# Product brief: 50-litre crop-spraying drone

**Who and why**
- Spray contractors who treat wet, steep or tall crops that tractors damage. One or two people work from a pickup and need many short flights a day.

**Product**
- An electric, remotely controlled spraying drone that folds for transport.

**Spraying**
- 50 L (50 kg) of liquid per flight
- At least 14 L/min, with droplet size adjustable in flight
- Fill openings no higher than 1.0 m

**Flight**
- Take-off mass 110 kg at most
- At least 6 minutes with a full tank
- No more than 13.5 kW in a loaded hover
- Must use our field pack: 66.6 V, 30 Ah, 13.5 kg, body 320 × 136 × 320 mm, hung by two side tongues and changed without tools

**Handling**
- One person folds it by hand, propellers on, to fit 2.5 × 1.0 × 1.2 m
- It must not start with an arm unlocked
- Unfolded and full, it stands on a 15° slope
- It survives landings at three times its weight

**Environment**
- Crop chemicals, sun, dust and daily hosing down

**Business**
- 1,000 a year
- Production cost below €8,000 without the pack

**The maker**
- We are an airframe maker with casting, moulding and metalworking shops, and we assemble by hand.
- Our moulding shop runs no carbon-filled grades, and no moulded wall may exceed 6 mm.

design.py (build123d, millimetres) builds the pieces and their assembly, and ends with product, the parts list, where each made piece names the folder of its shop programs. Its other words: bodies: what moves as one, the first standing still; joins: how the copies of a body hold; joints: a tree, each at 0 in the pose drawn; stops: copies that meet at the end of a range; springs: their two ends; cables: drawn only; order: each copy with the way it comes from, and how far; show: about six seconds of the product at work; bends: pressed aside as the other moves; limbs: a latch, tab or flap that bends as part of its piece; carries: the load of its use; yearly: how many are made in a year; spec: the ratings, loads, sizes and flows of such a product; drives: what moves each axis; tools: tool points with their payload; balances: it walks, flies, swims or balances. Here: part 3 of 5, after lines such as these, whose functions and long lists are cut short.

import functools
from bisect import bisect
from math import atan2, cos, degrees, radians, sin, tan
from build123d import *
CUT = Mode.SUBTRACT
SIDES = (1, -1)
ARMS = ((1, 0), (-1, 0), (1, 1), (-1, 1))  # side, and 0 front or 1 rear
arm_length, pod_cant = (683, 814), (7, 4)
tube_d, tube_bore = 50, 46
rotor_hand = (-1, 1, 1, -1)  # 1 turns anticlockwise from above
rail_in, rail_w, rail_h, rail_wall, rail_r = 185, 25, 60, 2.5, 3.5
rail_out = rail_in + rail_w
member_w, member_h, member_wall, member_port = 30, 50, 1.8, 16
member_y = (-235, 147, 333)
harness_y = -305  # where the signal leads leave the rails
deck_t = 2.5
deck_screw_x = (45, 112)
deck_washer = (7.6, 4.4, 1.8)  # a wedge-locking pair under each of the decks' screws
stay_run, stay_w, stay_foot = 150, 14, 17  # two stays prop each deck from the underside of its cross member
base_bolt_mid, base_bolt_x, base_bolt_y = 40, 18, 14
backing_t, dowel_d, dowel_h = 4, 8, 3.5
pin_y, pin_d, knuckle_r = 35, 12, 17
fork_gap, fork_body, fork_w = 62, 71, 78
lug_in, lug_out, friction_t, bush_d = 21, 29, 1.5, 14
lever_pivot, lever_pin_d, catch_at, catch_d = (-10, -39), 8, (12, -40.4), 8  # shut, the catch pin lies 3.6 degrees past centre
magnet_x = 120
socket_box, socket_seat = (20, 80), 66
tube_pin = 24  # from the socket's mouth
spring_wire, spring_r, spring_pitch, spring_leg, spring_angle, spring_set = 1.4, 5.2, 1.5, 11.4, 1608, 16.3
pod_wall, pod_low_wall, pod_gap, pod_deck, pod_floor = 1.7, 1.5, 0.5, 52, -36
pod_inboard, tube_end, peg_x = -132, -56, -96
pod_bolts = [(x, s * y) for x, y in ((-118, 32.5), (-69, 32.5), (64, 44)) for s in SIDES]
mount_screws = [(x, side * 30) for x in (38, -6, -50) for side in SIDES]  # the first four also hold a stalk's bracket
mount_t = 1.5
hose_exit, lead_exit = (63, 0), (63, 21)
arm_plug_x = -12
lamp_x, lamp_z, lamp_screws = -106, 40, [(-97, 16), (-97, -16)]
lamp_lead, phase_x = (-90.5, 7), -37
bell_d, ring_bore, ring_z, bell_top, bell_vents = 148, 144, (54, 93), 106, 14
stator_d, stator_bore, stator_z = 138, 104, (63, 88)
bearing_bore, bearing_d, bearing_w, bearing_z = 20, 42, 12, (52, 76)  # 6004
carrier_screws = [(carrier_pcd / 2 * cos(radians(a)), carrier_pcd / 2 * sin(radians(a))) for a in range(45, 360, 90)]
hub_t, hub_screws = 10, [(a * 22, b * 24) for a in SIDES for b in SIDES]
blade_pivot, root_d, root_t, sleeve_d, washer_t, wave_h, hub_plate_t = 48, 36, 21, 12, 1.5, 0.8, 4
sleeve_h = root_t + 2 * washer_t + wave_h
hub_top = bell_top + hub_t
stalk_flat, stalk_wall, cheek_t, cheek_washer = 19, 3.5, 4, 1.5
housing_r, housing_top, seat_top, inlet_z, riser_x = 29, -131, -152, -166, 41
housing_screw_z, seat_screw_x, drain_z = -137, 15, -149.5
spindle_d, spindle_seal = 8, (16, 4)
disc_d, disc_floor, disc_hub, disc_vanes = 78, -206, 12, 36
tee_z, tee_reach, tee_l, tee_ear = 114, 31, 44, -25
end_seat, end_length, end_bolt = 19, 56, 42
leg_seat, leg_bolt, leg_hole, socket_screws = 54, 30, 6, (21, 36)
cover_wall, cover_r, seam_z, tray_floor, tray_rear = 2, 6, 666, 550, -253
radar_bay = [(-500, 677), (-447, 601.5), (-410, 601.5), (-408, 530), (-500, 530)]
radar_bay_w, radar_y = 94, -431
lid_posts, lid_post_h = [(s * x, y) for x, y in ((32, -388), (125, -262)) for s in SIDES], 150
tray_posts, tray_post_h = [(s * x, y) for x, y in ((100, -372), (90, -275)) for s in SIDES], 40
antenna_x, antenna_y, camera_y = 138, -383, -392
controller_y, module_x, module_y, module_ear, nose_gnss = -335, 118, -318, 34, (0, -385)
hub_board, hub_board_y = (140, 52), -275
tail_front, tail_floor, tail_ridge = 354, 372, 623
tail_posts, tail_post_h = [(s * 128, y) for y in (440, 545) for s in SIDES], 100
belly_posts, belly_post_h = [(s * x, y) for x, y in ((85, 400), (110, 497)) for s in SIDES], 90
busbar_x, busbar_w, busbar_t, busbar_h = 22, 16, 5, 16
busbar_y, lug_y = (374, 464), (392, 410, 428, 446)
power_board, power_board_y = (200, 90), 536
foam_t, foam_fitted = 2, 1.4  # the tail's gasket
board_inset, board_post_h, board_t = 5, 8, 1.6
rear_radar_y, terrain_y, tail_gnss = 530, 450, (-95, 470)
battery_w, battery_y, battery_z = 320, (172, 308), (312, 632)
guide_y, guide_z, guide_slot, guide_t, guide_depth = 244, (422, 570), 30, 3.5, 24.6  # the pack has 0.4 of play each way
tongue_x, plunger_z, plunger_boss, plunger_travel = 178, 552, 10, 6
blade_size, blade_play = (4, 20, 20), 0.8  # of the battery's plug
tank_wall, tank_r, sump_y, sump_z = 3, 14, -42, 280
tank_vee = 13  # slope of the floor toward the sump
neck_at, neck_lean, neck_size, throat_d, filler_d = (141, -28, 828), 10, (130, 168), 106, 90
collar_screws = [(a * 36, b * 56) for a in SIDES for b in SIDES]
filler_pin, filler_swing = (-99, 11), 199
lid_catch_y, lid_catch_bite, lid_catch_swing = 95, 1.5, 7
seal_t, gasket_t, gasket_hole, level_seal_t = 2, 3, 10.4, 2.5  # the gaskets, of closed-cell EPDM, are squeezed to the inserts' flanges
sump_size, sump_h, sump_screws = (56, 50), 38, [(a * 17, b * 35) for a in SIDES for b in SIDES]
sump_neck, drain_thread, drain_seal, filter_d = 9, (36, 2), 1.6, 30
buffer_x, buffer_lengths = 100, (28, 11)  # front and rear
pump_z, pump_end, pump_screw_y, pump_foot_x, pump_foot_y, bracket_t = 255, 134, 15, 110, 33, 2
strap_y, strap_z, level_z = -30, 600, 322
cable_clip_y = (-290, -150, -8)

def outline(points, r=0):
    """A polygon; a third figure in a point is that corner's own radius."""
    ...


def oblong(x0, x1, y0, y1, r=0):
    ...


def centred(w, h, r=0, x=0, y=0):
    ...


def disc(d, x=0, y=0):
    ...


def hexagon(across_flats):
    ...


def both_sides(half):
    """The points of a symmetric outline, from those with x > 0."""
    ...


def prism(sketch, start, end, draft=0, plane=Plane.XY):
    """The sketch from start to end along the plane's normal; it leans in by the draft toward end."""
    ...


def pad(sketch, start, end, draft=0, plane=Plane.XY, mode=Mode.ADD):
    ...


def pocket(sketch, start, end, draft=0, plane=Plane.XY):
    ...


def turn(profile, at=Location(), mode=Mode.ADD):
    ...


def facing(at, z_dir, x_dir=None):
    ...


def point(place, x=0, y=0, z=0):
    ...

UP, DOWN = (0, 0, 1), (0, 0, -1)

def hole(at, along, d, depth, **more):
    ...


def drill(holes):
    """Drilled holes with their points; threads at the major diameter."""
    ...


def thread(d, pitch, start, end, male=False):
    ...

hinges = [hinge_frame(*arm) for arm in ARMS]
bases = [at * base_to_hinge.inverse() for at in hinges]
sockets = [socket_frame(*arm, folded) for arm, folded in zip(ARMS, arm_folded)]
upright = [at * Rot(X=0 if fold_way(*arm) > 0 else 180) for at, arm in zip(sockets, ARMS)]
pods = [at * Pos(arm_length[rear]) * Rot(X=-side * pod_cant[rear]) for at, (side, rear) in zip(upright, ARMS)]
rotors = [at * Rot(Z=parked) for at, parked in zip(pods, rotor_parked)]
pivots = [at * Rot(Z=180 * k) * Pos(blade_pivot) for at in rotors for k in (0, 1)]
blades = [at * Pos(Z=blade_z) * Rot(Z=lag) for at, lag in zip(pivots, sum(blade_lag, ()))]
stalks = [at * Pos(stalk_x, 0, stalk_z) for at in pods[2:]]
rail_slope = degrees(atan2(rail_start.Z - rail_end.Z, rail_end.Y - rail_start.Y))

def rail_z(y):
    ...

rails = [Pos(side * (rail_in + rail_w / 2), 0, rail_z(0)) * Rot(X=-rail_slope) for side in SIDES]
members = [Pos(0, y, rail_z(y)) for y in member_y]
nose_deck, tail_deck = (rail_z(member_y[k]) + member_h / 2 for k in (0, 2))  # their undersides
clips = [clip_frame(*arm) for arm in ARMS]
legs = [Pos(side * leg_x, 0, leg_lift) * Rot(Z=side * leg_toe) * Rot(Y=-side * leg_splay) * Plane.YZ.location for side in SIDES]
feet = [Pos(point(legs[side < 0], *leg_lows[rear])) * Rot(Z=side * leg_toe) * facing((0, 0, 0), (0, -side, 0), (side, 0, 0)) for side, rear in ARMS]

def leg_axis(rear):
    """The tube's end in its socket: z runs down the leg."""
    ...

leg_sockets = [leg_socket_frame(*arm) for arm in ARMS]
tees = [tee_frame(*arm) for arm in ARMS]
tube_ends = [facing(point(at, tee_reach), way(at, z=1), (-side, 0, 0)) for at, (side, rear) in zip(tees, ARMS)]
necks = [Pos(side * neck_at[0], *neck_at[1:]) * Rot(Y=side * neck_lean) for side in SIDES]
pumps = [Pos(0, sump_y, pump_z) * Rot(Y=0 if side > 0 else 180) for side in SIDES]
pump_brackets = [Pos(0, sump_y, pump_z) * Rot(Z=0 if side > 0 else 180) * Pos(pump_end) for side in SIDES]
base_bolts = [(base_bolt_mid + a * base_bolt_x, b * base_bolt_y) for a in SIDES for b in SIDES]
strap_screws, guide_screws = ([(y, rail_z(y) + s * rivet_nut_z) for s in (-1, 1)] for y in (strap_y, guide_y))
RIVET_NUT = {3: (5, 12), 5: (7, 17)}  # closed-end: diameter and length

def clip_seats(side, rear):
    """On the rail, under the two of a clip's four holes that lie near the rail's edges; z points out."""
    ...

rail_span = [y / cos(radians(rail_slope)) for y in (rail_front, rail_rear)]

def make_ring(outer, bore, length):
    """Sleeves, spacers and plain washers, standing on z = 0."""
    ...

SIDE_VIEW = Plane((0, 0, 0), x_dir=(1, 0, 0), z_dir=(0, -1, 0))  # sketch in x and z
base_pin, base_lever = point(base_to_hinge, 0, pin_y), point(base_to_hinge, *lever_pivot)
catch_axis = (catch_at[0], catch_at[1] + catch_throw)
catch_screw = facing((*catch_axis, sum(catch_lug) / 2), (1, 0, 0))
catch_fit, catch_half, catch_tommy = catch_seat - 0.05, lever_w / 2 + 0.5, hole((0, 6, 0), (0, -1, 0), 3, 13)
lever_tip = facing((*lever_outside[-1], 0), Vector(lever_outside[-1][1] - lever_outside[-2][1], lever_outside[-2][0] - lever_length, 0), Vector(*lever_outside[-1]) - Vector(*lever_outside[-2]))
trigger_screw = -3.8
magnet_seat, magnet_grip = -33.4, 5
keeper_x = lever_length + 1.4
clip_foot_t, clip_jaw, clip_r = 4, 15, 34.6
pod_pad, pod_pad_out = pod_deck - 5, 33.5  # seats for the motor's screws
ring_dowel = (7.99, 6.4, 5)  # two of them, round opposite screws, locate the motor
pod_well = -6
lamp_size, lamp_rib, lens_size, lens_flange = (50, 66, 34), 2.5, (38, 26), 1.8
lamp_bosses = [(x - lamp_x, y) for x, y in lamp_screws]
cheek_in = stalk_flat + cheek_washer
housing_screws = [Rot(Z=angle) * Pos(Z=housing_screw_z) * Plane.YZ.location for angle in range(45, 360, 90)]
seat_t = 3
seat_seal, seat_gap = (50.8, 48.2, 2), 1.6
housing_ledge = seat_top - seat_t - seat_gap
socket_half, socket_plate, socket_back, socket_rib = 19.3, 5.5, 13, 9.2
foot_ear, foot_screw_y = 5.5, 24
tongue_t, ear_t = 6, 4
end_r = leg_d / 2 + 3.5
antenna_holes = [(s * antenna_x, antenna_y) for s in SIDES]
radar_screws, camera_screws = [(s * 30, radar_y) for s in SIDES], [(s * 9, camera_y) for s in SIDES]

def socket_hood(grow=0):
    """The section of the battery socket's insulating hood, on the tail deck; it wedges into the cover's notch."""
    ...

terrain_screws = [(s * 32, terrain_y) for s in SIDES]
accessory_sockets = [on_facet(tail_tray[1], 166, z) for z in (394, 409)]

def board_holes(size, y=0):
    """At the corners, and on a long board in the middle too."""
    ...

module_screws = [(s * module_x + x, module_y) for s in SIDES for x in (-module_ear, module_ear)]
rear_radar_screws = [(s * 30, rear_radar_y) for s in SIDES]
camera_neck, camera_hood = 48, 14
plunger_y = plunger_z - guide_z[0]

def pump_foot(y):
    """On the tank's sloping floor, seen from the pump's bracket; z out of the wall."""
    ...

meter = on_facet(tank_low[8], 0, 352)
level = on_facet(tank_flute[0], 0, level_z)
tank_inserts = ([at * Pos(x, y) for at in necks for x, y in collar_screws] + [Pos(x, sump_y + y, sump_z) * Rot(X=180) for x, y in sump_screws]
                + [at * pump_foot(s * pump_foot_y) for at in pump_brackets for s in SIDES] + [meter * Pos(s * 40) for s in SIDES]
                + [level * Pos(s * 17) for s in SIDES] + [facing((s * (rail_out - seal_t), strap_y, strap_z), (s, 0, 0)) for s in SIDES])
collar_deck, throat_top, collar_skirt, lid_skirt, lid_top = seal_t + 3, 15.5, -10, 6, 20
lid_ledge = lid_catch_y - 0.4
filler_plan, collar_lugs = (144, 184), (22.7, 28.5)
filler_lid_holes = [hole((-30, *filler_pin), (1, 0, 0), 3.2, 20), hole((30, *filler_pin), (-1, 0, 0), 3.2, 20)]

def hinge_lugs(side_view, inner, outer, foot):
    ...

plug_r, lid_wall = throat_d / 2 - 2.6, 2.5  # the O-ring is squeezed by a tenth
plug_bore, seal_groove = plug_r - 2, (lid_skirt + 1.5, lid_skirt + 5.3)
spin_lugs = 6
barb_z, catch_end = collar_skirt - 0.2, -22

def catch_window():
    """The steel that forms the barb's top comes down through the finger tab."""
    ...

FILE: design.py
def moulded_filler_lid():
    y, z = filler_pin
    with BuildPart() as lid:
        pad(centred(filler_plan[0] + 6, filler_plan[1], 36), lid_skirt, lid_top, 3)
        fillet(lid.edges().group_by(Axis.Z)[-1], 3)
        pocket(centred(filler_plan[0] + 1, filler_plan[1] - 5, 33.5), lid_skirt, lid_top - lid_wall, 3)
        low, high = seal_groove
        turn([(plug_bore, low), (plug_r, low), (plug_r + 0.04, high), (plug_r + 1.2, high), (plug_r + 1.3, lid_top - 1), (plug_bore - 0.12, lid_top - 1)])
        add(hinge_lugs([(-90.5, lid_skirt), (-90.5, lid_top - 3), (y - 4.6, lid_top - 3), (y - 4.8, lid_skirt, 4.5)], 16.4, 22.4, lid_skirt))
        pad(oblong(-22, 22, 90, 104, 3), lid_skirt, lid_skirt + 3)  # finger tab
        pad(oblong(-10, 10, lid_catch_y - 0.1, lid_catch_y + 2.3), lid_skirt + 1, catch_end, 0.6)  # pulled outward, this catch lets go and lifts the lid
        tip = lid_ledge - lid_catch_bite
        barb = outline([(lid_catch_y + 1, barb_z), (tip, barb_z), (tip + 0.05, barb_z - 0.8), (lid_catch_y + 0.3, barb_z - 5), (lid_catch_y + 1, barb_z - 5)])
        add(prism(barb, -7, 7, plane=Plane.YZ) & prism(oblong(-6, 6, 90, 100), barb_z, catch_end, 1))
        add(catch_window(), mode=CUT)
        pocket(disc(6), lid_top - 4, lid_top + 1)
        for angle in range(0, 360, 90):  # air comes in here, under the vent's umbrella, and leaves by its stem
            pocket(disc(3, 6.2), lid_top - 4, lid_top + 1, plane=Plane.XY.rotated((0, 0, angle)))
    return lid.part


def make_filler_lid():
    with BuildPart() as lid:
        add(moulded_filler_lid())
        drill(filler_lid_holes)
    return lid.part


def make_seal_retainer():
    """Spin-welded into the lid's plug; its flange is the lower side of the O-ring's groove."""
    low, high = seal_groove
    with BuildPart() as retainer:
        turn([(plug_bore - 2, lid_skirt), (plug_r + 1.2, lid_skirt), (plug_r + 1.2, low), (plug_bore, low), (plug_bore - 0.05, high + 1), (plug_bore - 1.9, high + 1)])
        for k in range(spin_lugs):  # the welder's chuck turns it by these
            pad(oblong(plug_bore - 4.5, plug_bore - 1, -0.9, 0.9), lid_skirt, high, 1, Plane.XY.rotated((0, 0, 360 * k / spin_lugs)))
    return retainer.part


def make_gasket(size, r, bore, screws):
    with BuildPart() as gasket:
        with BuildSketch():
            RectangleRounded(*size, r)
            Circle(bore / 2, mode=CUT)
            with Locations(*screws):
                Circle(gasket_hole / 2, mode=CUT)
        extrude(amount=gasket_t)
    return gasket.part


sump_flange = (sump_size[0], 88)
neck_gasket, sump_gasket = ((114, 150), 24, throat_d + 1, collar_screws), (sump_flange, 6, 40, sump_screws)
sump_port = pump_z - sump_z + seal_t
sump_foot = -sump_h - sump_neck
sump_holes = [hole((side * 30, 0, sump_port), (-side, 0, 0), 20, 8) for side in SIDES] + [
    hole((0, 0, sump_foot), UP, drain_thread[0] - drain_thread[1], sump_neck + 10, tap=drain_thread[0], pitch=drain_thread[1], tap_depth=sump_neck + 7)]


def moulded_sump():
    """A cup under the tank's outlet that feeds both pumps, with a neck for the filter's cap; its top is z = 0."""
    with BuildPart() as sump:
        pad(centred(*sump_flange, 6), 0, -4, 1)
        pad(centred(sump_size[0] - 0.6, sump_size[1], 9), -3, -sump_h, 1)
        pad(disc(drain_thread[0] + 7), 1 - sump_h, sump_foot, 1)
        pocket(centred(sump_size[0] - 6.6, sump_size[1] - 6, 6), 0, 3 - sump_h, 1)
        pocket(disc(drain_thread[0] - drain_thread[1] - 0.1), 3 - sump_h, sump_foot, 0.6)
        for x, y in sump_screws:
            pocket(disc(4.5, x, y), 1, -5)
    return sump.part


def make_sump():
    with BuildPart() as sump:
        add(moulded_sump())
        drill(sump_holes)
    return sump.part


pump_bracket_w, pump_bracket_drop, pump_bracket_lip, pump_bracket_toe = 2 * pump_foot_y + 16, 22, 8, 20


def pump_bracket_corner():
    """Height at which the outer faces of the bracket's two legs meet."""
    foot = point(pump_foot(0), z=seal_t)
    return foot.Z + (bracket_t - foot.X) * tan(radians(tank_vee))


def make_pump_bracket():
    foot = pump_foot(0)
    outer_tip, inner_tip = (point(foot, pump_bracket_lip, 0, seal_t + t) for t in (0, bracket_t))
    inner = inner_tip.Z - inner_tip.X * tan(radians(tank_vee))
    with BuildPart() as bracket:
        pad(outline([(0, -pump_bracket_drop), (bracket_t, -pump_bracket_drop), (bracket_t, pump_bracket_corner(), 2 * bracket_t), (outer_tip.X, outer_tip.Z),
                     (inner_tip.X, inner_tip.Z), (0, inner, bracket_t)]), -pump_bracket_w / 2, pump_bracket_w / 2, plane=SIDE_VIEW)
        for side in SIDES:
            pocket(outline([(side * pump_bracket_toe, -pump_bracket_drop), (side * pump_bracket_w / 2, pump_bracket_drop), (side * pump_bracket_w / 2, -pump_bracket_drop)]), -1, 3, plane=Plane.YZ)
            pocket(disc(4.5, side * pump_screw_y), -1, 3, plane=Plane.YZ)
            pocket(disc(4.5), 0, 6, plane=Plane(pump_foot(side * pump_foot_y)))
        pocket(disc(9), -1, 3, plane=Plane.YZ)
    return bracket.part


def make_strap():
    """Holds the tank's shoulder down on the rail; its origin is the slot, which leaves fore-and-aft loads to the buffers."""
    drops = [z - strap_z for y, z in strap_screws]
    with BuildPart() as strap:
        with BuildSketch():
            add(oblong(-11, 11, drops[0] - 8, 10, 6))
            SlotCenterToCenter(7, 4.5, mode=CUT)
            add([disc(5.3, 0, drop) for drop in drops], mode=CUT)
        extrude(amount=bracket_t)
    return strap.part


# ---------------------------------------------------------------- Standard parts

def make_screw(standard, d, length):
    head, high, key = {"ISO4762": {3: (5.5, 3, 2.5), 4: (7, 4, 3), 5: (8.5, 5, 4), 6: (10, 6, 5)},
                       "ISO7380": {3: (5.7, 1.65, 2), 4: (7.6, 2.2, 2.5), 5: (9.5, 2.75, 3), 6: (10.5, 3.3, 4), 8: (14, 4.4, 5)},
                       "ISO4017": {6: (10, 4, 0)}, "TAPPING": {2.9: (5.5, 2.4, 2), 3.5: (6.6, 2.9, 2.5)}}[standard][d]
    r, tip = head / 2, [(0.1 * d, -length), (d / 2, 0.8 * d - length)] if standard == "TAPPING" else [(0.39 * d, -length), (d / 2, 0.11 * d - length)]
    crown = {"ISO7380": [(r, 0.15 * high), (0.9 * r, 0.4 * high), (0.42 * r, high)], "TAPPING": [(r, 0.58 * high), (0.67 * r, high)]}.get(standard, [(r, 0.9 * high), (0.9 * r, high)])
    with BuildPart() as screw:
        turn([(0, -length), *tip, (d / 2, 0), (r, 0), *crown, (0, high)])
        if key:
            pocket(hexagon(key), 0.45 * high, high)
        else:
            pad(hexagon(head), 0, high)
    return screw.part


def make_set_screw(d, length):
    with BuildPart() as screw:
        turn([(0, -length), (0.39 * d, -length), (d / 2, 0.12 * d - length), (d / 2, 0), (0, 0)])
        pocket(hexagon(d / 2), 0, -0.6 * d)
    return screw.part


def make_rivet_nut(d):
    """Its head lies flush at z = 0, and its closed end is smooth."""
    r, length = RIVET_NUT[d][0] / 2, RIVET_NUT[d][1]
    return make_turned([(0, -length), (r - 1, -length), (r, 1 - length), (r, 0), (d / 2, 0), (d / 2, 2 - length), (0, 2 - length)])


def make_wave_washer(outer=24, bore=13, t=0.3, waves=3, bite=0.12):
    """Free, it is 1.3 high; it is drawn a little into the two faces that it presses."""
    def section(angle):
        z = (wave_h + 2 * bite - t) * (1 - cos(radians(waves * angle))) / 2 - bite
        return Rot(Z=angle) * Wire.make_polygon([(bore / 2, 0, z), (outer / 2, 0, z), (outer / 2, 0, z + t), (bore / 2, 0, z + t)])
    with BuildPart() as washer:
        with PolarLocations(0, waves):
            add(Solid.make_loft([section(360 / waves * k / 8) for k in range(9)], ruled=True))
    return washer.part


def make_lock_nut(d):
    flats, body, high = {4: (7, 3.2, 5), 5: (8, 4.7, 6.2), 6: (10, 5.2, 7), 12: (18, 10.8, 14.4)}[d]
    with BuildPart() as nut:
        pad(hexagon(flats), 0, body)
        turn([(0, body), (0.47 * flats, body), (0.4 * flats, high), (0, high)])
        pocket(disc(d), 0, high)
    return nut.part


def make_wing_nut(d):
    with BuildPart() as nut:
        pad(outline(both_sides([(0.8 * d, 0.45 * d), (2.5 * d, 2.2 * d), (1.9 * d, 2.6 * d), (0.7 * d, 1.3 * d)])), -0.2 * d, 0.2 * d, plane=SIDE_VIEW)
        turn([(0, 0), (d, 0), (0.8 * d, 1.3 * d), (0, 1.3 * d)])
        pocket(disc(d), 0, 3 * d)
    return nut.part


def make_dowel(d, length):
    with BuildPart() as dowel:
        turn([(0, 0), (0.4 * d, 0), (d / 2, 0.1 * d), (d / 2, length - 0.1 * d), (0.4 * d, length), (0, length)])
    return dowel.part


def make_o_ring(bore, cord):
    with BuildPart() as ring:
        Torus((bore + cord) / 2, cord / 2)
    return ring.part


def make_standard(name):
    kind, size = name.split()
    d, length = (*(float(v) for v in size.lstrip("M").split("x")), 0)[:2]
    shapes = {"ISO10511": lambda: make_lock_nut(d), "DIN315": lambda: make_wing_nut(d), "NYLON": lambda: make_ring(7, 3.2, 0.5),
              "ISO7089": lambda: make_ring(2 * d, d + 0.4, d / 5), "ISO4026": lambda: make_set_screw(d, length), "ORING": lambda: make_o_ring(d, length),
              "INSERT": lambda: make_turned([(d / 2, -length), (d / 2 + 0.5, -length), (d / 2 + 0.5, 0), (d / 2, 0)])}
    return shapes.get(kind, lambda: make_screw(kind, d, length))()


def make_turned(profile):
    with BuildPart() as piece:
        turn(profile)
    return piece.part


def make_grommet(bore, hole_d, wall):
    """Its groove lies from z = 0 to the wall's thickness."""
    r = hole_d / 2 + 0.05
    return make_turned([(bore / 2, -1.2), (r + 0.6, -1.2), (r + 0.6, 0), (r, 0), (r, wall), (r + 1.5, wall), (r + 1.5, wall + 1.2), (bore / 2, wall + 1.2)])


PITCH, STUD = {3: 0.5, 4: 0.7, 5: 0.8}, {3: 6, 4: 8, 5: 10}


def make_pillar(d, height, flats):
    """A male-female spacer, its stud below z = 0."""
    with BuildPart() as pillar:
        pad(hexagon(flats), 0, height)
        pad(disc(d), -STUD[d], 0)
        pocket(disc(d), height - min(height - 2, 10), height)
    return pillar.part


def pillar_threads(d, height):
    return [thread(d, PITCH[d], [0, 0, 0], [0, 0, -STUD[d]], True), thread(d, PITCH[d], [0, 0, height], [0, 0, height - min(height - 2, 10)])]


def make_panel_nut(d, flats, high):
    with BuildPart() as nut:
        pad(hexagon(flats), 0, high)
        pocket(disc(d), 0, high)
    return nut.part


# ---------------------------------------------------------------- Bought units

bush_profile = [(pin_d / 2 + 0.02, -8), (bush_d / 2 - 0.3, -8), (bush_d / 2 + 0.02, -7.5), (bush_d / 2 + 0.02, 0), (10, 0), (10, 1), (pin_d / 2 + 0.02, 1)]
pin_washer, sma_nut, panel_nut, disc_socket_nut = (18, 6.1, 1.4), (6.35, 8, 1.6), (8, 10, 2.5), (12, 14, 3)
tube_pin_seat = 28.85  # its end lies flush with the tube's bore
tube_pin_profile = [(0, -6), (2, -6), (2.52, -5.4), (2.52, 0), (4.3, 0), (3.6, 1.8), (2, 2.7), (0, 3)]
thumb_screw_profile = [(0, -10), (2, -10), (2, 0), (4, 0), (4, 6), (8, 6), (8, 9.5), (0, 9.5)]
disc_socket_profile = [(0, -10), (6, -10), (6, 0), (7.5, 0), (7.5, 2), (6, 2), (6, 9), (0, 9)]
tank_plug_l, pump_plug_r, sensor_plug_r = 40, 4.5, 3.5  # a sensor's plug doesn't fit a pump's socket
insert_profile = [(0, -12), (3.5, -12), (3.5, 0), (5, 0), (5, seal_t), (2, seal_t), (2, -10), (0, -10)]
grommet_profile = [(7.8, -4), (10.8, -4), (10.8, -3.1), (10.1, -3.1), (10.1, 0.1), (12.5, 0.1), (12.5, 2), (7.8, 2)]
vent_profile = [(0, -4), (3.6, -4), (3.6, -2.5), (3.05, -2.5), (3.05, 0), (10, 0), (6, 1.2), (0, 1.8)]
strainer_profile = [(0, -70), (38, -70), (44.7, 0), (52.5, 0), (52.5, 1.5), (44, 1.5), (37.4, -69.4), (0, -69.4)]
gnss_profile = [(0, -8), (2, -8), (2, 0), (23, 0), (24, 8), (18, 15), (0, 17)]
jack_profile = [(0, -8.5), (3.175, -8.5), (3.175, cover_wall), (5, cover_wall), (5, cover_wall + 3), (2, cover_wall + 3), (2, cover_wall + 9), (0, cover_wall + 9)]
accessory_profile = [(0, -12), (3.5, -12), (4, -11.5), (4, 0), (5.5, 0), (5.5, 2), (4, 2), (4, 5), (2.5, 5), (2.5, 1), (0, 1)]
shaft_washer = (24, 13, 8)
tube_lengths = [arm_length[rear] + tube_end - socket_box[rear] for rear in (0, 1)]

def make_arm_tube(rear):
    """Turned over, the same tube gives the other side's cant."""
    with BuildPart() as tube:
        with BuildSketch(Plane.YZ):
            Circle(tube_d / 2)
            Circle(tube_bore / 2, mode=CUT)
        extrude(amount=tube_lengths[rear])
        pocket(disc(5.1, socket_seat - tube_pin), -30, 30)
        for roll in (-pod_cant[rear], 180 + pod_cant[rear]):
            pocket(disc(5.6, tube_lengths[rear] - tube_end + peg_x), 15, 30, plane=Plane.XY.rotated((roll, 0, 0)))
    return tube.part


def make_lock_switch():
    with BuildPart() as switch:
        pad(disc(tube_bore - 0.1), -9, 9, plane=Plane.YZ)
        pad(oblong(-9, 9, -30, -19), -6, 6, mode=Mode.INTERSECT)
    return switch.part


def make_stator():  # 36 wound teeth
    with BuildPart() as stator:
        with BuildSketch(Plane.XY.offset(stator_z[0])):
            Circle(stator_d / 2)
            Circle(stator_bore / 2, mode=CUT)
            with PolarLocations(63.5, 36, 5):
                Rectangle(13, 2, mode=CUT)
        extrude(amount=stator_z[1] - stator_z[0])
        with BuildSketch(Plane.XY.offset(stator_z[0] - 4)), PolarLocations(62, 36):
            Rectangle(9, 7.6)
        extrude(amount=stator_z[1] - stator_z[0] + 8)
    return stator.part


def make_magnet_ring():
    with BuildPart() as ring:
        add(Pos(Z=ring_z[0]) * make_ring(bell_d, ring_bore, ring_z[1] - ring_z[0]))
        with BuildSketch(Plane.XY.offset(stator_z[0])), PolarLocations(ring_bore / 2 - 1.1, 42):
            Rectangle(2.6, 8.4)
        extrude(amount=stator_z[1] - stator_z[0])
    return ring.part


esc_h = 26


def make_controller():
    with BuildPart() as case:
        pad(oblong(-55, 46, -36, 36, 5), 0, esc_h)
        chamfer(case.edges().group_by(Axis.Z)[-1], 2)
        for x, y in mount_screws:
            pocket(disc(4, x, y), 0, 10)
        pocket(arm_plug_nose(), esc_h, esc_h - 9)
    return case.part


def arm_plug_nose(tight=0):
    """Keyed by its cut corner."""
    w, h = 8 + tight, 13 + tight
    return outline([(arm_plug_x + x, y) for x, y in ((-w, -h), (w, -h), (w, h - 4), (w - 4, h), (-w, h))])


def make_arm_plug():
    """Ends an arm's harness, and passes through the tube; it stands on z = 0."""
    with BuildPart() as plug:
        pad(centred(32, 30, 4, arm_plug_x - 2), 0, 13)
        pad(arm_plug_nose(0.02), 0, -8.5)
    return plug.part


def make_disc_plug():
    """Angled, with its lead toward +x; z runs out of its socket."""
    with BuildPart() as plug:
        turn([(6, 2), (7.4, 2), (7.4, 10), (5.5, 10), (5.5, 19), (0, 19), (0, 9), (6, 9)])
        pad(disc(8, 0, 14.5), 0, 11, plane=Plane.YZ)
    return plug.part


def make_tank_plug(r):
    """A mated pair along z; it hangs on its two leads, which meet in its middle."""
    with BuildPart() as plug:
        turn([(2, 0), (3, 0), (r, 8), (r, 15), (r + 1, 15), (r + 1, 25), (r, 25), (r, tank_plug_l - 8), (3, tank_plug_l), (2, tank_plug_l)])
    return plug.part


def make_rail_guard():
    """Lines the rail's open end, where the leads go in; it leans like the rail's cut."""
    def cut(front, back):
        lean = rail_h * tan(radians(rail_slope))
        return prism(outline([(front + lean, -rail_h), (back + lean, -rail_h), (back - lean, rail_h), (front - lean, rail_h)]), -rail_w, rail_w, plane=Plane.YZ)
    bore = (rail_w - 2 * rail_wall, rail_h - 2 * rail_wall)
    with BuildPart() as guard:
        add(prism(centred(bore[0] + 0.04, bore[1] + 0.04, rail_r - rail_wall), -20, 20, plane=SIDE_VIEW) & cut(-6, 0))
        pocket(centred(bore[0] - 2, bore[1] - 2, 2), -20, 20, plane=SIDE_VIEW)
    return guard.part


def make_lamp():
    with BuildPart() as lamp:
        pad(oblong(-20, 20, 1, 27, 1), -3.4, -1.8)
        with BuildSketch(Plane.XY.offset(-1.8)), Locations((0, 13)), GridLocations(10, 10, 3, 2):
            Rectangle(5, 5)
        extrude(amount=2)
    return lamp.part


def make_disc_motor():
    with BuildPart() as case:
        turn([(spindle_d / 2 + 0.05, 0), (20, 0), (20, 33), (14, 41), (14, 42), (0, 42), (0, 31), (11, 31), (11, 7), (spindle_d / 2 + 0.05, 7)])
        for side in SIDES:
            pocket(disc(3, side * seat_screw_x), 0, 6.5)
    return case.part


disc_drop = disc_floor - seat_top


def make_disc_spindle():
    """The disc is clamped against its shoulder; the thread runs on into the hub."""
    r, shoulder = spindle_d / 2, disc_drop + disc_hub
    with BuildPart() as spindle:
        turn([(0, disc_drop - 12), (2, disc_drop - 12), (2, disc_drop - 1), (2.5, disc_drop - 1), (2.5, shoulder), (r, shoulder), (r, 7.1), (10.5, 7.1), (10.5, 30.9), (0, 30.9)])
        pocket(oblong(2, 4, -3, 3), disc_drop - 3, shoulder)
    return spindle.part


wall_x, riser_z, hose_grip = 28.1, (-145, -96), 9  # the hose shows between these heights, and runs on under the two nuts
inlet_profile = [(3.45, -5.6), (4.7, -5.6), (5.5, -4.9), (5.05, -4.9), (5.05, 0), (6.5, 0), (6.5, 1.2), (3.45, 1.2)]


def make_elbow():
    reach, rise = riser_x - wall_x, riser_z[0] - inlet_z
    with BuildPart() as elbow:
        turn([(0, -8), (3.2, -8), (3.8, -5.8), (3.5, -5.8), (3.5, 1.2), (6.5, 1.2), (6.5, reach), (0, reach)], Plane.YZ.location)
        turn([(0, -7), (7, -7), (7, rise - hose_grip - 2), (7.6, rise - hose_grip - 2), (7.6, rise), (6, rise), (6, rise - hose_grip), (4.1, rise - hose_grip), (4.1, rise), (0, rise)], Pos(reach))
        pocket(disc(5), -9, reach, plane=Plane.YZ)
        pocket(disc(5.6, reach), -3, rise)
    return elbow.part


def make_valve():
    with BuildPart() as valve:
        turn([(2.8, 0), (4.1, 0), (4.1, hose_grip), (6, hose_grip), (6, 0), (7.6, 0), (7.6, 11), (9, 12), (9, 20), (11, 21), (11, 29), (8, 36), (6.5, 37), (6.5, 46), (7.6, 46), (7.6, 57), (2.8, 57)])
    return valve.part


def make_radar():
    """Hangs under z = 0 and looks toward -y."""
    with BuildPart() as radar:
        pad(centred(88, 72, 5, y=-36), -19, 17, plane=SIDE_VIEW)
        pad(centred(84, 68, 5, y=-36), 17, 19, 20, SIDE_VIEW)
        for a in SIDES:
            pocket(disc(4, a * 30), 0, -10)
            for b in SIDES:
                pad(disc(4.5, a * 36, b * 29 - 36), 19, 19.8, plane=SIDE_VIEW)
    return radar.part


def make_terrain_radar():
    with BuildPart() as radar:
        pad(centred(76, 56, 5), 0, 20)
        for side in SIDES:
            pocket(disc(4, side * 32), 0, 10)
    return radar.part


def make_camera():
    with BuildPart() as camera:
        pad(centred(62, 38, 6), 0, -46)
        fillet(camera.edges().group_by(Axis.Z)[0], 5)
        pocket(centred(42, 20, 3, y=-29), 18, 20, plane=SIDE_VIEW)
        for x, d in ((0, 13), (-14, 8), (14, 8)):
            pad(disc(d, x, -29), 17, 19.5, plane=SIDE_VIEW)
        for side in SIDES:
            pocket(disc(3, side * 27), 0, -8)
    return camera.part


def make_antenna():
    with BuildPart() as antenna:
        turn([(3.175, 0), (6, 0), (6, -12), (5, -13), (5, -20), (0, -20), (0, -8), (3.175, -8)])
        with BuildSketch(Plane.XY.offset(-18)):
            RectangleRounded(12, 12, 5)
        with BuildSketch(Plane((1, -14, -70))):
            RectangleRounded(16, 9, 3.5)
        with BuildSketch(Plane((3, -45, -194))):
            RectangleRounded(11, 5, 2)
        loft(ruled=True)
    return antenna.part


def make_module(size, ears):
    """A cased electronic unit with a row of keyed sockets along its back."""
    with BuildPart() as module:
        pad(centred(*size[:2], 3), 0, size[2])
        chamfer(module.edges().group_by(Axis.Z)[-1], 1.5)
        for x in range(-18, 19, 12):
            pocket(centred(9, 6, x=x, y=size[2] / 2), -size[1] / 2 - 1, 5 - size[1] / 2, plane=SIDE_VIEW)
        if ears:
            pad(centred(2 * ears + 9, 12, 3), 0, 2.5)
            for side in SIDES:
                pocket(disc(3.4, side * ears), 0, 3)
    return module.part


def make_damping_pad():
    with BuildPart() as foam:
        pad(centred(80, 52, 4), 0, 3)
    return foam.part


plug_h = 42


def make_battery_socket():
    """Its tabs run inside the hood until they are under the tail's cover."""
    t, w, h = blade_size
    with BuildPart() as socket:
        pad(centred(76, 26, 3), 0, plug_h)
        pad(centred(2 * deck_screw_x[0] + 14, 22, 4), 0, 4)
        pad(socket_hood(), -12, member_y[2] - tail_front - 7, plane=SIDE_VIEW)
        for side in SIDES:
            pad(centred(t, w, x=side * busbar_x), plug_h, plug_h + h - 3)
            pad(centred(t, w, x=side * busbar_x), plug_h + h - 3, plug_h + h, 22)
            pad(oblong(side * busbar_x - 11, side * busbar_x + 11, 12, busbar_y[0] - member_y[2] + 10, 2), busbar_h - 7, busbar_h)
            pocket(disc(6, side * busbar_x, busbar_y[0] - member_y[2]), 0, busbar_h)
            pocket(disc(4.5, side * deck_screw_x[0]), 0, 4)
    return socket.part


def make_contact_spring():
    """A bowed strip on a blade's face, x = 0; free, it stands 0.2 into the wall of the pack's slot."""
    bow = [(0, 0), (0, 1.5), (blade_play - 0.1, 5), (blade_play - 0.1, 7), (0, 10.5), (0, 12)]
    with BuildPart() as strip:
        pad(outline(bow + [(x + 0.3, z) for x, z in reversed(bow)]), -8, 8, plane=SIDE_VIEW)
    return strip.part


def make_socket_seal():
    """A foam strip round the hood, a third thicker than its gap."""
    with BuildPart() as seal:
        pad(socket_hood(3) - socket_hood(), -3, 3, plane=SIDE_VIEW)
        split(bisect_by=Plane.XY.offset(foam_t))
    return seal.part


def make_plunger_body():
    """Its hexagon seats on z = 0."""
    with BuildPart() as body:
        pad(disc(12), 0, -16)
        pad(hexagon(14), 0, 6)
        pocket(disc(6.1), -16, 6)
        pocket(disc(8.2), -12, plunger_travel - 9)
    return body.part


def make_plunger():
    """Pulled and given a quarter turn, it stays out, so that both hands can lift the pack."""
    tip = -16 - plunger_travel
    with BuildPart() as pin:
        turn([(0, tip), (2.3, tip), (3, tip + 0.7), (3, -12), (4, -12), (4, -9), (3, -9), (3, 6), (7, 6), (7, 15), (12.5, 18), (12.5, 22), (9, 25), (0, 25)])
    return pin.part


def make_ring_terminal():
    with BuildPart() as terminal:
        pad(oblong(-5, 5, -5, 14, 4), 0, 1)
        pad(disc(6.4, 0, 10), 1, 12)
        pocket(disc(5.3), 0, 1)
    return terminal.part


def make_lug():
    with BuildPart() as lug:
        pad(oblong(-6, 13, -6, 6, 3), 0, 1.5)
        pad(oblong(6.5, 13, -6, 6, 3), 1.5, 16)
        pocket(disc(5.3), 0, 2)
    return lug.part


def make_battery():  # top, plug and tongues
    """It hangs by its shoulders on the two guides, which also locate it, so that the plug carries no load."""
    (front, back), (low, high), half = battery_y, battery_z, battery_w / 2
    seat, foot, tongue = tail_deck + deck_t + plug_h + 1, guide_z[0] + 8, guide_slot / 2 - 0.3
    slot = [size + 2 * blade_play for size in blade_size[:2]]
    with BuildPart() as battery:
        pad(oblong(-half, half, front, back, 12), low + 3, high)
        fillet(battery.edges().group_by(Axis.Z)[-1], 9)
        pad(oblong(-55, 55, back - 5, member_y[2] + 17, 5), seat, seat + 70)  # plug
        pad(outline(both_sides([(85, high - 2), (70, high + 32, 12)])), -guide_y - 11, -guide_y + 11, plane=SIDE_VIEW)  # handle
        pocket(outline(both_sides([(66, high), (58, high + 20, 5)])), -guide_y - 12, -guide_y + 12, plane=SIDE_VIEW)
        for x in (-100, -35, 35, 100):
            pocket(oblong(x - 1.5, x + 1.5, front - 1, front + 1.5), low + 12, high - 20)
        for side in SIDES:
            pocket(centred(*slot, x=side * busbar_x, y=member_y[2]), seat, seat + blade_size[2] + 1)
            pocket(centred(slot[0] + 3, slot[1] + 3, x=side * busbar_x, y=member_y[2]), seat, seat + 3, 26.5)
            ramp = [(half - 1, foot), (tongue_x - 9, foot), (tongue_x, foot + 25), (tongue_x, guide_z[1]), (half - 1, guide_z[1])]  # it pushes the plunger back
            pad(outline([(side * x, z) for x, z in ramp]), -guide_y - tongue, -guide_y + tongue, plane=SIDE_VIEW)
            pad(oblong(*sorted((side * (half - 1), side * tongue_x)), guide_y - 24, guide_y + 24), guide_z[1] - 1, guide_z[1] + 22)
            pocket(disc(7, guide_y, plunger_z), side * tongue_x, side * (tongue_x - 7), plane=Plane.YZ)
            for way_y in SIDES:
                pad(centred(26, 26, 6, side * (half - 18), (front + back) / 2 + way_y * 48), low, low + 4)
                pocket(disc(6, side * 135, 425 - way_y * 52), -front - 3, -front + 1, plane=SIDE_VIEW)
    return battery.part


filter_seat = 2.6


def make_filter_cap():
    """Its flange's face is z = 0; the filter stands in it and comes out with it."""
    r, top = drain_thread[0] / 2, drain_seal + sump_neck + 2
    with BuildPart() as cap:
        turn([(0, -2.5), (r + 4.5, -2.5), (r + 4.5, 0), (r, 0), (r, top - 1), (r - 1, top), (filter_d / 2, top), (filter_d / 2, filter_seat), (0, filter_seat)])
        pad(centred(2 * r + 8, 5, 2), -2, -10)
    return cap.part


pump_outlet = 50


def make_pump():
    with BuildPart() as pump:
        turn([(6, 22), (8, 22), (8, 34), (19, 34), (23, 38), (23, 62), (19, 66), (19, 74), (24, 78), (24, pump_end - 2), (22, pump_end), (0, pump_end),
              (0, 100), (11, 100), (11, 58), (20, 58), (20, 42), (6, 42)], Plane.YZ.location)
        pad(disc(11, pump_outlet), -32, -21, plane=SIDE_VIEW)
        pad(disc(16, pump_outlet), -42, -31, plane=SIDE_VIEW)  # hose nut
        pocket(disc(7, pump_outlet), -42, -18, plane=SIDE_VIEW)
        for side in SIDES:
            pocket(disc(4, side * pump_screw_y), pump_end - 10, pump_end, plane=Plane.YZ)
    return pump.part


def make_impeller():
    with BuildPart() as impeller:
        turn([(0, 42.1), (2, 42.1), (2, 54), (18.5, 54), (18.5, 57), (10.9, 57), (10.9, 99.9), (0, 99.9)], Plane.YZ.location)
        with BuildSketch(Plane.YZ.offset(45)), PolarLocations(12, 6):
            Rectangle(12, 1.6)
        extrude(amount=9)
    return impeller.part


def make_flow_meter():
    with BuildPart() as body:
        pad(centred(62, 64, 5), 0, 24)
        pad(centred(92, 14, 5), 0, 3)
        for side in SIDES:
            pad(disc(11, side * 16, 13), -36, 36, plane=SIDE_VIEW)
            for end in SIDES:
                pad(disc(16, side * 16, 13), end * 35, end * 46, plane=SIDE_VIEW)  # hose nuts
            pocket(disc(7, side * 16, 13), -46, 46, plane=SIDE_VIEW)
            pocket(disc(4.5, side * 40), 0, 3)
    return body.part


def make_level_switch():
    with BuildPart() as switch:
        pad(centred(46, 14, 6), 0, 3)
        turn([(0, -14), (5.9, -14), (5.9, 0), (10, 0), (10, 7), (5, 8), (3, 11), (0, 11.5)])
        for side in SIDES:
            pocket(disc(4.5, side * 17), 0, 3)
    return switch.part


def make_cable_clip():
    """Hangs under z = 0; the lead runs along y."""
    with BuildPart() as clip:
        pad(oblong(-5, 9, -5, 5), 0, -1.5)
        pad(disc(11, 10, -5.5), -5, 5, plane=SIDE_VIEW)
        pocket(disc(8, 10, -5.5), -5, 5, plane=SIDE_VIEW)
        pocket(disc(3.8), 0, -2)
    return clip.part


# ---------------------------------------------------------------- Where each copy stands

OVER = Rot(X=180)
nose_top, tail_top = nose_deck + deck_t, tail_deck + deck_t
lamps = [at * Pos(lamp_x, 0, lamp_z) for at in pods]
lenses = [at * facing((2.45 - lamp_size[0] / 2, 0, 0), (-1, 0, 0), (0, -1, 0)) for at in lamps]
stalk_pins = [at * facing((0, 0, 0), (0, side, 0), (1, 0, 0)) for at, side in zip(stalks, SIDES)]  # z toward the tail
motor_seats = [at * Pos(Z=seat_top) for at in stalks]
leg_bolts = [at * leg_axis(rear).location * facing((0, 0, leg_bolt), (side if rear else -side, 0, 0)) for at, (side, rear) in zip(leg_sockets, ARMS)]
cable_clips = [at * Pos(0, y, -rail_h / 2) * Rot(Z=0 if side > 0 else 180) for at, side in zip(rails, SIDES) for y in cable_clip_y]
sump = Pos(0, sump_y, sump_z - seal_t)
camera_mount = Pos(0, camera_y, tray_floor)


def outward(side, x, y, z):
    """On a face that looks to one side: z out of it, y up."""
    return facing((side * x, y, z), (side, 0, 0), (0, side, 0))


def on_level(points, z, up=True):
    return [Pos(x, y, z) * Rot(X=0 if up else 180) for x, y in points]


def each(frames, *offsets):
    return [at * offset for at in frames for offset in offsets]


frame_bolts = [outward(side, rail_out, y, rail_z(y) + z) for side in SIDES for y in member_y for z in (-member_port, member_port)]
hinge_bolts = each(bases, *on_level(base_bolts, -rail_w, False))
socket_bolts = each(leg_sockets, *on_level([(0, y) for y in socket_screws], -member_w, False))
tee_bolts = each(tees, Pos(tee_reach), Pos(tee_ear))
end_bolts = each(tube_ends, facing((end_bolt, 0, 0), (0, 1, 0)))
foot_bolts = each(feet, facing((0, foot_screw_y, 0), (1, 0, 0)))
deck_bolts = on_level([(s * x, member_y[0]) for s in SIDES for x in deck_screw_x], nose_top) + on_level([(s * deck_screw_x[1], member_y[2]) for s in SIDES], tail_top)
clip_nuts = [at for arm in ARMS for at in clip_seats(*arm)]
guide_nuts = [outward(-side, -rail_in, y, z) for side in SIDES for y, z in guide_screws]
strap_nuts = [outward(side, rail_out, y, z) for side in SIDES for y, z in strap_screws]
stays = [members[2 * rear] * Pos(side * deck_screw_x[0], 0, -member_h / 2) * Rot(Z=90 if rear else -90) for rear in (0, 1) for side in SIDES]
guides = [outward(-side, -rail_in, guide_y, guide_z[0]) for side in SIDES]
plunger = guides[0] * Pos(0, plunger_y, -plunger_boss) * OVER
battery_socket = Pos(0, member_y[2], tail_top)
triggers = each(hinges, lever_tip)
arm_plugs = each(pods, Pos(Z=pod_floor + pod_low_wall + esc_h))
disc_sockets = each(pods[2:], Pos(*lead_exit, pod_floor) * OVER)
filter_cap = sump * Pos(Z=sump_foot - drain_seal)
buffers = [members[k] * facing((side * buffer_x, way_y * member_w / 2, 0), (0, way_y, 0)) for k, way_y in enumerate(SIDES) for side in SIDES]
pump_plugs = [facing((side * 171, 238, 404), (0, -1, 0)) for side in SIDES]
sensor_plugs = [at * facing((-side * 6.5, 52, -39), (0, 1, 0)) for at, side in zip(rails, SIDES)]
seat_screws = each(motor_seats, *on_level([(s * seat_screw_x, 0) for s in SIDES], -seat_t, False))
board_posts = on_level(board_holes(hub_board, hub_board_y), nose_top) + on_level(board_holes(power_board, power_board_y), tail_top)
pillars = {"Lid pillar": on_level(lid_posts, nose_top), "Tray pillar": on_level(tray_posts, nose_deck, False),
           "Tail pillar": on_level([*tail_posts, tail_gnss], tail_top) + on_level([nose_gnss], nose_top), "Belly pillar": on_level(belly_posts, tail_deck, False)}
insulators = on_level([(s * busbar_x, busbar_y[1]) for s in SIDES], tail_top)
pin_ends = each(hinges, Pos(0, pin_y, fork_w / 2 + 0.09))
lugs = [Pos(side * busbar_x, y, tail_top + busbar_h + busbar_t) * Rot(Z=90 - side * 90) for side in SIDES for y in lug_y]

places = {
    "Left rail": rails[:1], "Right rail": rails[1:], "Front member": members[:1], "Middle member": members[1:2], "Rear member": members[2:],
    "Frame sleeve": each(frame_bolts, OVER), "Frame screw": frame_bolts,
    "Hinge base": bases, "Hinge sleeve": each(hinge_bolts, OVER), "Hinge screw": each(hinge_bolts, Pos(Z=backing_t)),
    "Backing plate": [at * Pos(base_bolt_mid, 0, -rail_w - backing_t / 2) * Rot(X=90 - 90 * side) * Pos(Z=-backing_t / 2) for at, (side, rear) in zip(bases, ARMS)],
    "Rail nut": sorted(clip_nuts + guide_nuts + strap_nuts, key=lambda at: at.position.X < 0), "Cable clip nut": each(cable_clips, OVER), "Rail guard": each(rails, Pos(0, rail_span[1])),
    "Front clip": clips[:2], "Rear clip": clips[2:], "Clip liner": clips,
    "Clip screw": each(clip_nuts, Pos(Z=clip_foot_t - 0.1)), "Battery guide": guides, "Guide screw": each(guide_nuts, Pos(Z=guide_t)), "Plunger body": [plunger], "Plunger": [plunger],
    "Port grommet": [outward(-side, -rail_in - rail_wall, harness_y, rail_z(harness_y) + 12) for side in SIDES],
    "Hinge grommet": each(bases, Pos(base_bolt_mid, 0, -rail_wall)), "Cable clip": cable_clips, "Cable clip screw": each(cable_clips, Pos(Z=-1.5) * OVER),

    "Front socket": sockets[:2], "Rear socket": sockets[2:],
    "Hinge bush": each(sockets, Pos(0, pin_y, lug_out), Pos(0, pin_y, -lug_out) * OVER),
    "Friction washer": each(sockets, Pos(0, pin_y, lug_out + 1)),
    "Hinge pin": each(hinges, Pos(0, pin_y, -lug_out - 1) * OVER), "Pin washer": pin_ends, "Pin screw": each(pin_ends, Pos(Z=pin_washer[2])),
    "Catch pin": each(sockets, Pos(*catch_axis)), "Catch screw": each(sockets, catch_screw * Pos(Z=catch_fit / 2 + 8)), "Lever": hinges, "Lever pin": each(hinges, Pos(*lever_pivot, -40)),
    "Lever spring": each(bases, Pos(base_lever) * Rot(X=90) * Rot(Z=spring_set) * Pos(Z=-3.3)),
    "Trigger case": triggers, "Trigger": triggers, "Trigger screw": each(triggers, Pos(trigger_screw)), "Keeper": each(sockets, Pos(keeper_x)),
    "Lever magnet": each(hinges, facing((magnet_x, magnet_seat, 0), (0, 1, 0))), "Magnet screw": each(hinges, facing((magnet_x, magnet_seat - magnet_grip, 0), (0, -1, 0))),
    "Front tube": [at * Pos(socket_box[0]) * Rot(X=90 - 90 * side) for at, side in zip(upright[:2], SIDES)],
    "Rear tube": [at * Pos(socket_box[1]) * Rot(X=90 - 90 * side) for at, side in zip(upright[2:], SIDES)],
    "Lock switch": each(sockets, Pos(magnet_x + 6)),
    "Tube pin": [at * Pos(socket_box[rear] + socket_seat - tube_pin) * flip * Pos(Z=tube_pin_seat) for at, (side, rear) in zip(upright, ARMS) for flip in (Location(), OVER)],

    "Pod top": pods, "Pod bottom": pods, "Pod screw": each(pods, *on_level(pod_bolts, pod_well, False)),
    "Speed controller": each(pods, Pos(Z=pod_floor + pod_low_wall)), "Arm plug": arm_plugs, "Pod plate": each(pods, Pos(Z=pod_floor - mount_t)),
    "Plate screw": each(pods[:2], *on_level(mount_screws[:4], pod_floor - mount_t, False)), "Controller screw": each(pods, *on_level(mount_screws[4:], pod_floor - mount_t, False)),
    "Bracket screw": each(pods[2:], *on_level(mount_screws[:4], pod_floor - mount_t - 4, False)),
    "Hose grommet": each(pods[2:], Pos(*hose_exit, pod_floor + pod_low_wall) * OVER),
    "Disc socket": disc_sockets, "Disc socket nut": each(disc_sockets, OVER * Pos(Z=pod_low_wall)), "Disc plug": disc_sockets,
    "Phase grommet": each(pods, Pos(phase_x, 0, pod_deck) * OVER),
    "Lamp housing": lamps, "Lamp lens": lenses, "Lamp": lenses, "Lamp screw": each(lamps, *on_level(lamp_bosses, -pod_wall, False)),
    "Ring dowel": each(pods, *on_level(carrier_screws[::2], pod_deck - ring_dowel[2] / 2)), "Stator carrier": pods, "Carrier screw": each(pods, *on_level(carrier_screws, pod_pad, False)), "Stator": pods,
    "Bearing outer ring": each(pods, *[Pos(Z=z) for z in bearing_z]), "Bearing inner ring": each(rotors, *[Pos(Z=z) for z in bearing_z]),
    "Outer spacer": each(pods, Pos(Z=bearing_z[0] + bearing_w)), "Inner spacer": each(rotors, Pos(Z=bearing_z[0] + bearing_w)),
    "Bell cap": rotors, "Magnet ring": rotors, "Rotor shaft": rotors,
    "Shaft washer": each(rotors, Pos(Z=pod_deck) * OVER), "Shaft nut": each(rotors, Pos(Z=pod_deck - shaft_washer[2]) * OVER),
    "Hub": each(rotors, Pos(Z=bell_top)), "Hub screw": each(rotors, *on_level(hub_screws, hub_top)), "Hub plate": each(rotors, Pos(Z=hub_top + sleeve_h)),
    **{f"{name} {part}": [at for k, at in enumerate(blades) if rotor_hand[k // 2] == hand] for name, hand in (("Anticlockwise", 1), ("Clockwise", -1)) for part in ("blade", "core")},
    "Blade sleeve": each(pivots, Pos(Z=hub_top)), "Blade washer": each(pivots, Pos(Z=hub_top), Pos(Z=hub_top + washer_t + root_t)),
    "Blade spring washer": each(pivots, Pos(Z=hub_top + 2 * washer_t + root_t)), "Bolt washer": each(pivots, Pos(Z=hub_top + sleeve_h + hub_plate_t)),
    "Blade bolt": each(pivots, Pos(Z=hub_top + sleeve_h + hub_plate_t + 1.6)),

    "Stalk bracket": stalks, "Stalk": stalks, "Stalk cap": stalks, "Stalk washer": each(stalk_pins, Pos(Z=stalk_flat), OVER * Pos(Z=stalk_flat)),
    "Stalk bolt": each(stalk_pins, Pos(Z=cheek_in + cheek_t + 0.03)), "Stalk wing nut": each(stalk_pins, OVER * Pos(Z=cheek_in + cheek_t + 0.03) * Rot(Z=30)),
    "Stalk insert": each(stalks, *[at * Pos(Z=25.3) for at in housing_screws]), "Atomiser housing": stalks, "Housing screw": each(stalks, *[at * Pos(Z=housing_r - 0.03) for at in housing_screws]),
    "Motor seat": motor_seats, "Seat seal": each(stalks, Pos(Z=housing_ledge + (seat_gap - seat_seal[2]) / 2)), "Shaft seal": each(motor_seats, Pos(Z=-spindle_seal[1])),
    "Disc motor": motor_seats, "Disc spindle": motor_seats, "Sealing washer": seat_screws, "Disc motor screw": each(seat_screws, Pos(Z=0.5)),
    "Disc": each(stalks, Pos(Z=disc_floor)), "Disc nut": each(stalks, Pos(Z=disc_floor - 3) * OVER),
    "Inlet grommet": each(stalks, Pos(wall_x, 0, inlet_z) * Plane.YZ.location), "Elbow": each(stalks, Pos(wall_x, 0, inlet_z)),
    "Riser hose": each(stalks, Pos(riser_x, 0, riser_z[0] - hose_grip)), "Valve": each(stalks, Pos(riser_x, 0, riser_z[1])),

    "Leg": legs, "Front leg socket": leg_sockets[:2], "Rear leg socket": leg_sockets[2:],
    "Member sleeve": each(socket_bolts, OVER), "Socket screw": socket_bolts,
    "Leg bolt": each(leg_bolts, Pos(Z=socket_half + 0.07)), "Leg nut": each(leg_bolts, OVER * Pos(Z=socket_half + 0.07)),
    "Foot": feet, "Foot screw": each(foot_bolts, Pos(Z=foot_ear)), "Foot nut": each(foot_bolts, OVER * Pos(Z=foot_ear)),
    "Tee half": each(tees, Location(), OVER), "Tee screw": each(tee_bolts, Pos(Z=tongue_t / 2 + ear_t)), "Tee nut": each(tee_bolts, OVER * Pos(Z=tongue_t / 2 + ear_t)),
    "Tube end": tube_ends, "End bolt": each(end_bolts, Pos(Z=end_r)), "End nut": each(end_bolts, OVER * Pos(Z=end_r)),
    "Front cross tube": [tube_ends[0] * Pos(tube_ends[0].position.X)], "Rear cross tube": [tube_ends[2] * Pos(tube_ends[2].position.X)],

    "Nose deck": [Pos(Z=nose_deck)], "Tail deck": [Pos(Z=tail_deck)], "Tail gasket": [Pos(Z=tail_top)],
    "Deck stay": stays, "Stay screw": each(stays, Pos(Z=-bracket_t) * OVER),
    "Stay bolt": each(stays, Pos(stay_run, 0, member_h + deck_t)), "Stay nut": each(stays, Pos(stay_run, 0, member_h - bracket_t) * OVER),
    "Deck lock washer": deck_bolts, "Deck screw": each(deck_bolts, Pos(Z=deck_washer[2])),
    "Nose tray": [Location()], "Nose lid": [Location()], "Tail cover": [Location()], "Tail tray": [Location()],
    "Lid pillar": pillars["Lid pillar"], "Tray pillar": pillars["Tray pillar"], "Tail pillar": pillars["Tail pillar"], "Belly pillar": pillars["Belly pillar"],
    "Pillar nut": each(sum(pillars.values(), []), OVER * Pos(Z=deck_t)),
    "Cover screw": (on_level(lid_posts, nose_top + lid_post_h + cover_wall) + on_level(tray_posts, nose_deck - tray_post_h - cover_wall, False)
                    + on_level(tail_posts, tail_top + tail_post_h + cover_wall) + on_level(belly_posts, tail_deck - belly_post_h - cover_wall, False)),
    "Satellite antenna": [Pos(*tail_gnss, tail_top + tail_post_h), Pos(*nose_gnss, nose_top + tail_post_h)],
    "Damping pad": [Pos(0, controller_y, nose_top)], "Flight controller": [Pos(0, controller_y, nose_top + 3)],
    "RTK receiver": [Pos(module_x, module_y, nose_top)], "Radio": [Pos(-module_x, module_y, nose_top)], "Module screw": on_level(module_screws, nose_top + 2.5),
    "Hub board": [Pos(0, hub_board_y, nose_top + board_post_h)], "Power board": [Pos(0, power_board_y, tail_top + board_post_h)],
    "Board pillar": board_posts, "Board screw": each(board_posts, Pos(Z=board_post_h + board_t)),
    "Radar": [Pos(0, radar_y, radar_bay[1][1]), Pos(0, rear_radar_y, tail_deck) * Rot(Z=180)], "Terrain radar": [Pos(0, terrain_y, tail_floor + cover_wall)],
    "Radar screw": on_level(radar_screws, radar_bay[1][1] + cover_wall) + on_level(rear_radar_screws, tail_top) + on_level(terrain_screws, tail_floor, False),
    "Camera mount": [camera_mount], "Camera": [camera_mount * Pos(0, -6, -camera_neck - 2.5)],
    "Camera screw": each([camera_mount], *on_level([(s * 27, -6) for s in SIDES], -camera_neck)), "Mount screw": on_level(camera_screws, tray_floor + cover_wall),
    "Antenna socket": on_level(antenna_holes, tray_floor), "Antenna nut": on_level(antenna_holes, tray_floor, False), "Antenna": on_level(antenna_holes, tray_floor - sma_nut[2]),
    "Accessory socket": accessory_sockets, "Accessory nut": each(accessory_sockets, OVER * Pos(Z=cover_wall)),
    "Battery socket": [battery_socket], "Socket seal": [battery_socket * Pos(0, tail_front + 1 - member_y[2])],
    "Contact spring": [battery_socket * Pos(side * busbar_x) * Rot(Z=angle) * Pos(blade_size[0] / 2, 0, plug_h + 4) for side in SIDES for angle in (0, 180)],
    "Plug screw": on_level([(s * deck_screw_x[0], member_y[2]) for s in SIDES], tail_top + 4),
    "Busbar": on_level([(s * busbar_x, busbar_y[0]) for s in SIDES], tail_top + busbar_h), "Insulator": insulators, "Insulator nut": each(insulators, OVER * Pos(Z=deck_t)),
    "Tab screw": on_level([(s * busbar_x, busbar_y[0]) for s in SIDES], tail_top + busbar_h + busbar_t),
    "Ring terminal": each(insulators, Pos(Z=busbar_h + busbar_t)), "Insulator screw": each(insulators, Pos(Z=busbar_h + busbar_t + 1)),
    "Lug": lugs, "Lug screw": each(lugs, Pos(Z=1.5)), "Battery": [Location()],

    "Tank": [Location()], "Tank insert": tank_inserts,
    "Neck gasket": each(necks, Pos(Z=(seal_t - gasket_t) / 2)), "Collar": necks, "Collar screw": each(tank_inserts[:8], Pos(Z=collar_deck)), "Strainer": necks,
    "Filler lid": necks, "Lid seal": each(necks, Pos(Z=sum(seal_groove) / 2)), "Seal retainer": necks,
    "Vent": each(necks, Pos(Z=lid_top - lid_wall) * OVER), "Lid pin": each(necks, facing((-27.5, *filler_pin), (1, 0, 0))),

    "Sump gasket": [sump * Pos(Z=(seal_t - gasket_t) / 2)], "Sump": [sump], "Sump screw": each(tank_inserts[8:12], Pos(Z=seal_t + 4)),
    "Filter cap": [filter_cap], "Cap seal": [filter_cap * Pos(Z=(drain_seal - 2) / 2)], "Filter": [filter_cap * Pos(Z=filter_seat)],
    "Grommet": [outward(side, 27.35, sump_y, pump_z) for side in SIDES], "Pump": pumps, "Impeller": pumps, "Pump bracket": pump_brackets,
    "Pump screw": each(pump_brackets, *[facing((bracket_t, s * pump_screw_y, 0), (1, 0, 0)) for s in SIDES]),
    "Flow meter": [meter * Pos(Z=seal_t)], "Level seal": [level * Pos(Z=(seal_t - level_seal_t) / 2)], "Level switch": [level * Pos(Z=seal_t)],
    "Tank screw": [at * Pos(Z=seal_t + grip) for at, grip in zip(tank_inserts[12:], [bracket_t] * 4 + [3] * 4)], "Thumb screw": each(tank_inserts[20:], Pos(Z=seal_t + bracket_t)),
    "Front buffer": buffers[:2], "Rear buffer": buffers[2:], "Tank plug": pump_plugs, "Sensor plug": sensor_plugs,
    "Tank strap": [outward(side, rail_out, strap_y, strap_z) for side in SIDES],
    "Strap screw": each(strap_nuts, Pos(Z=bracket_t)),
}
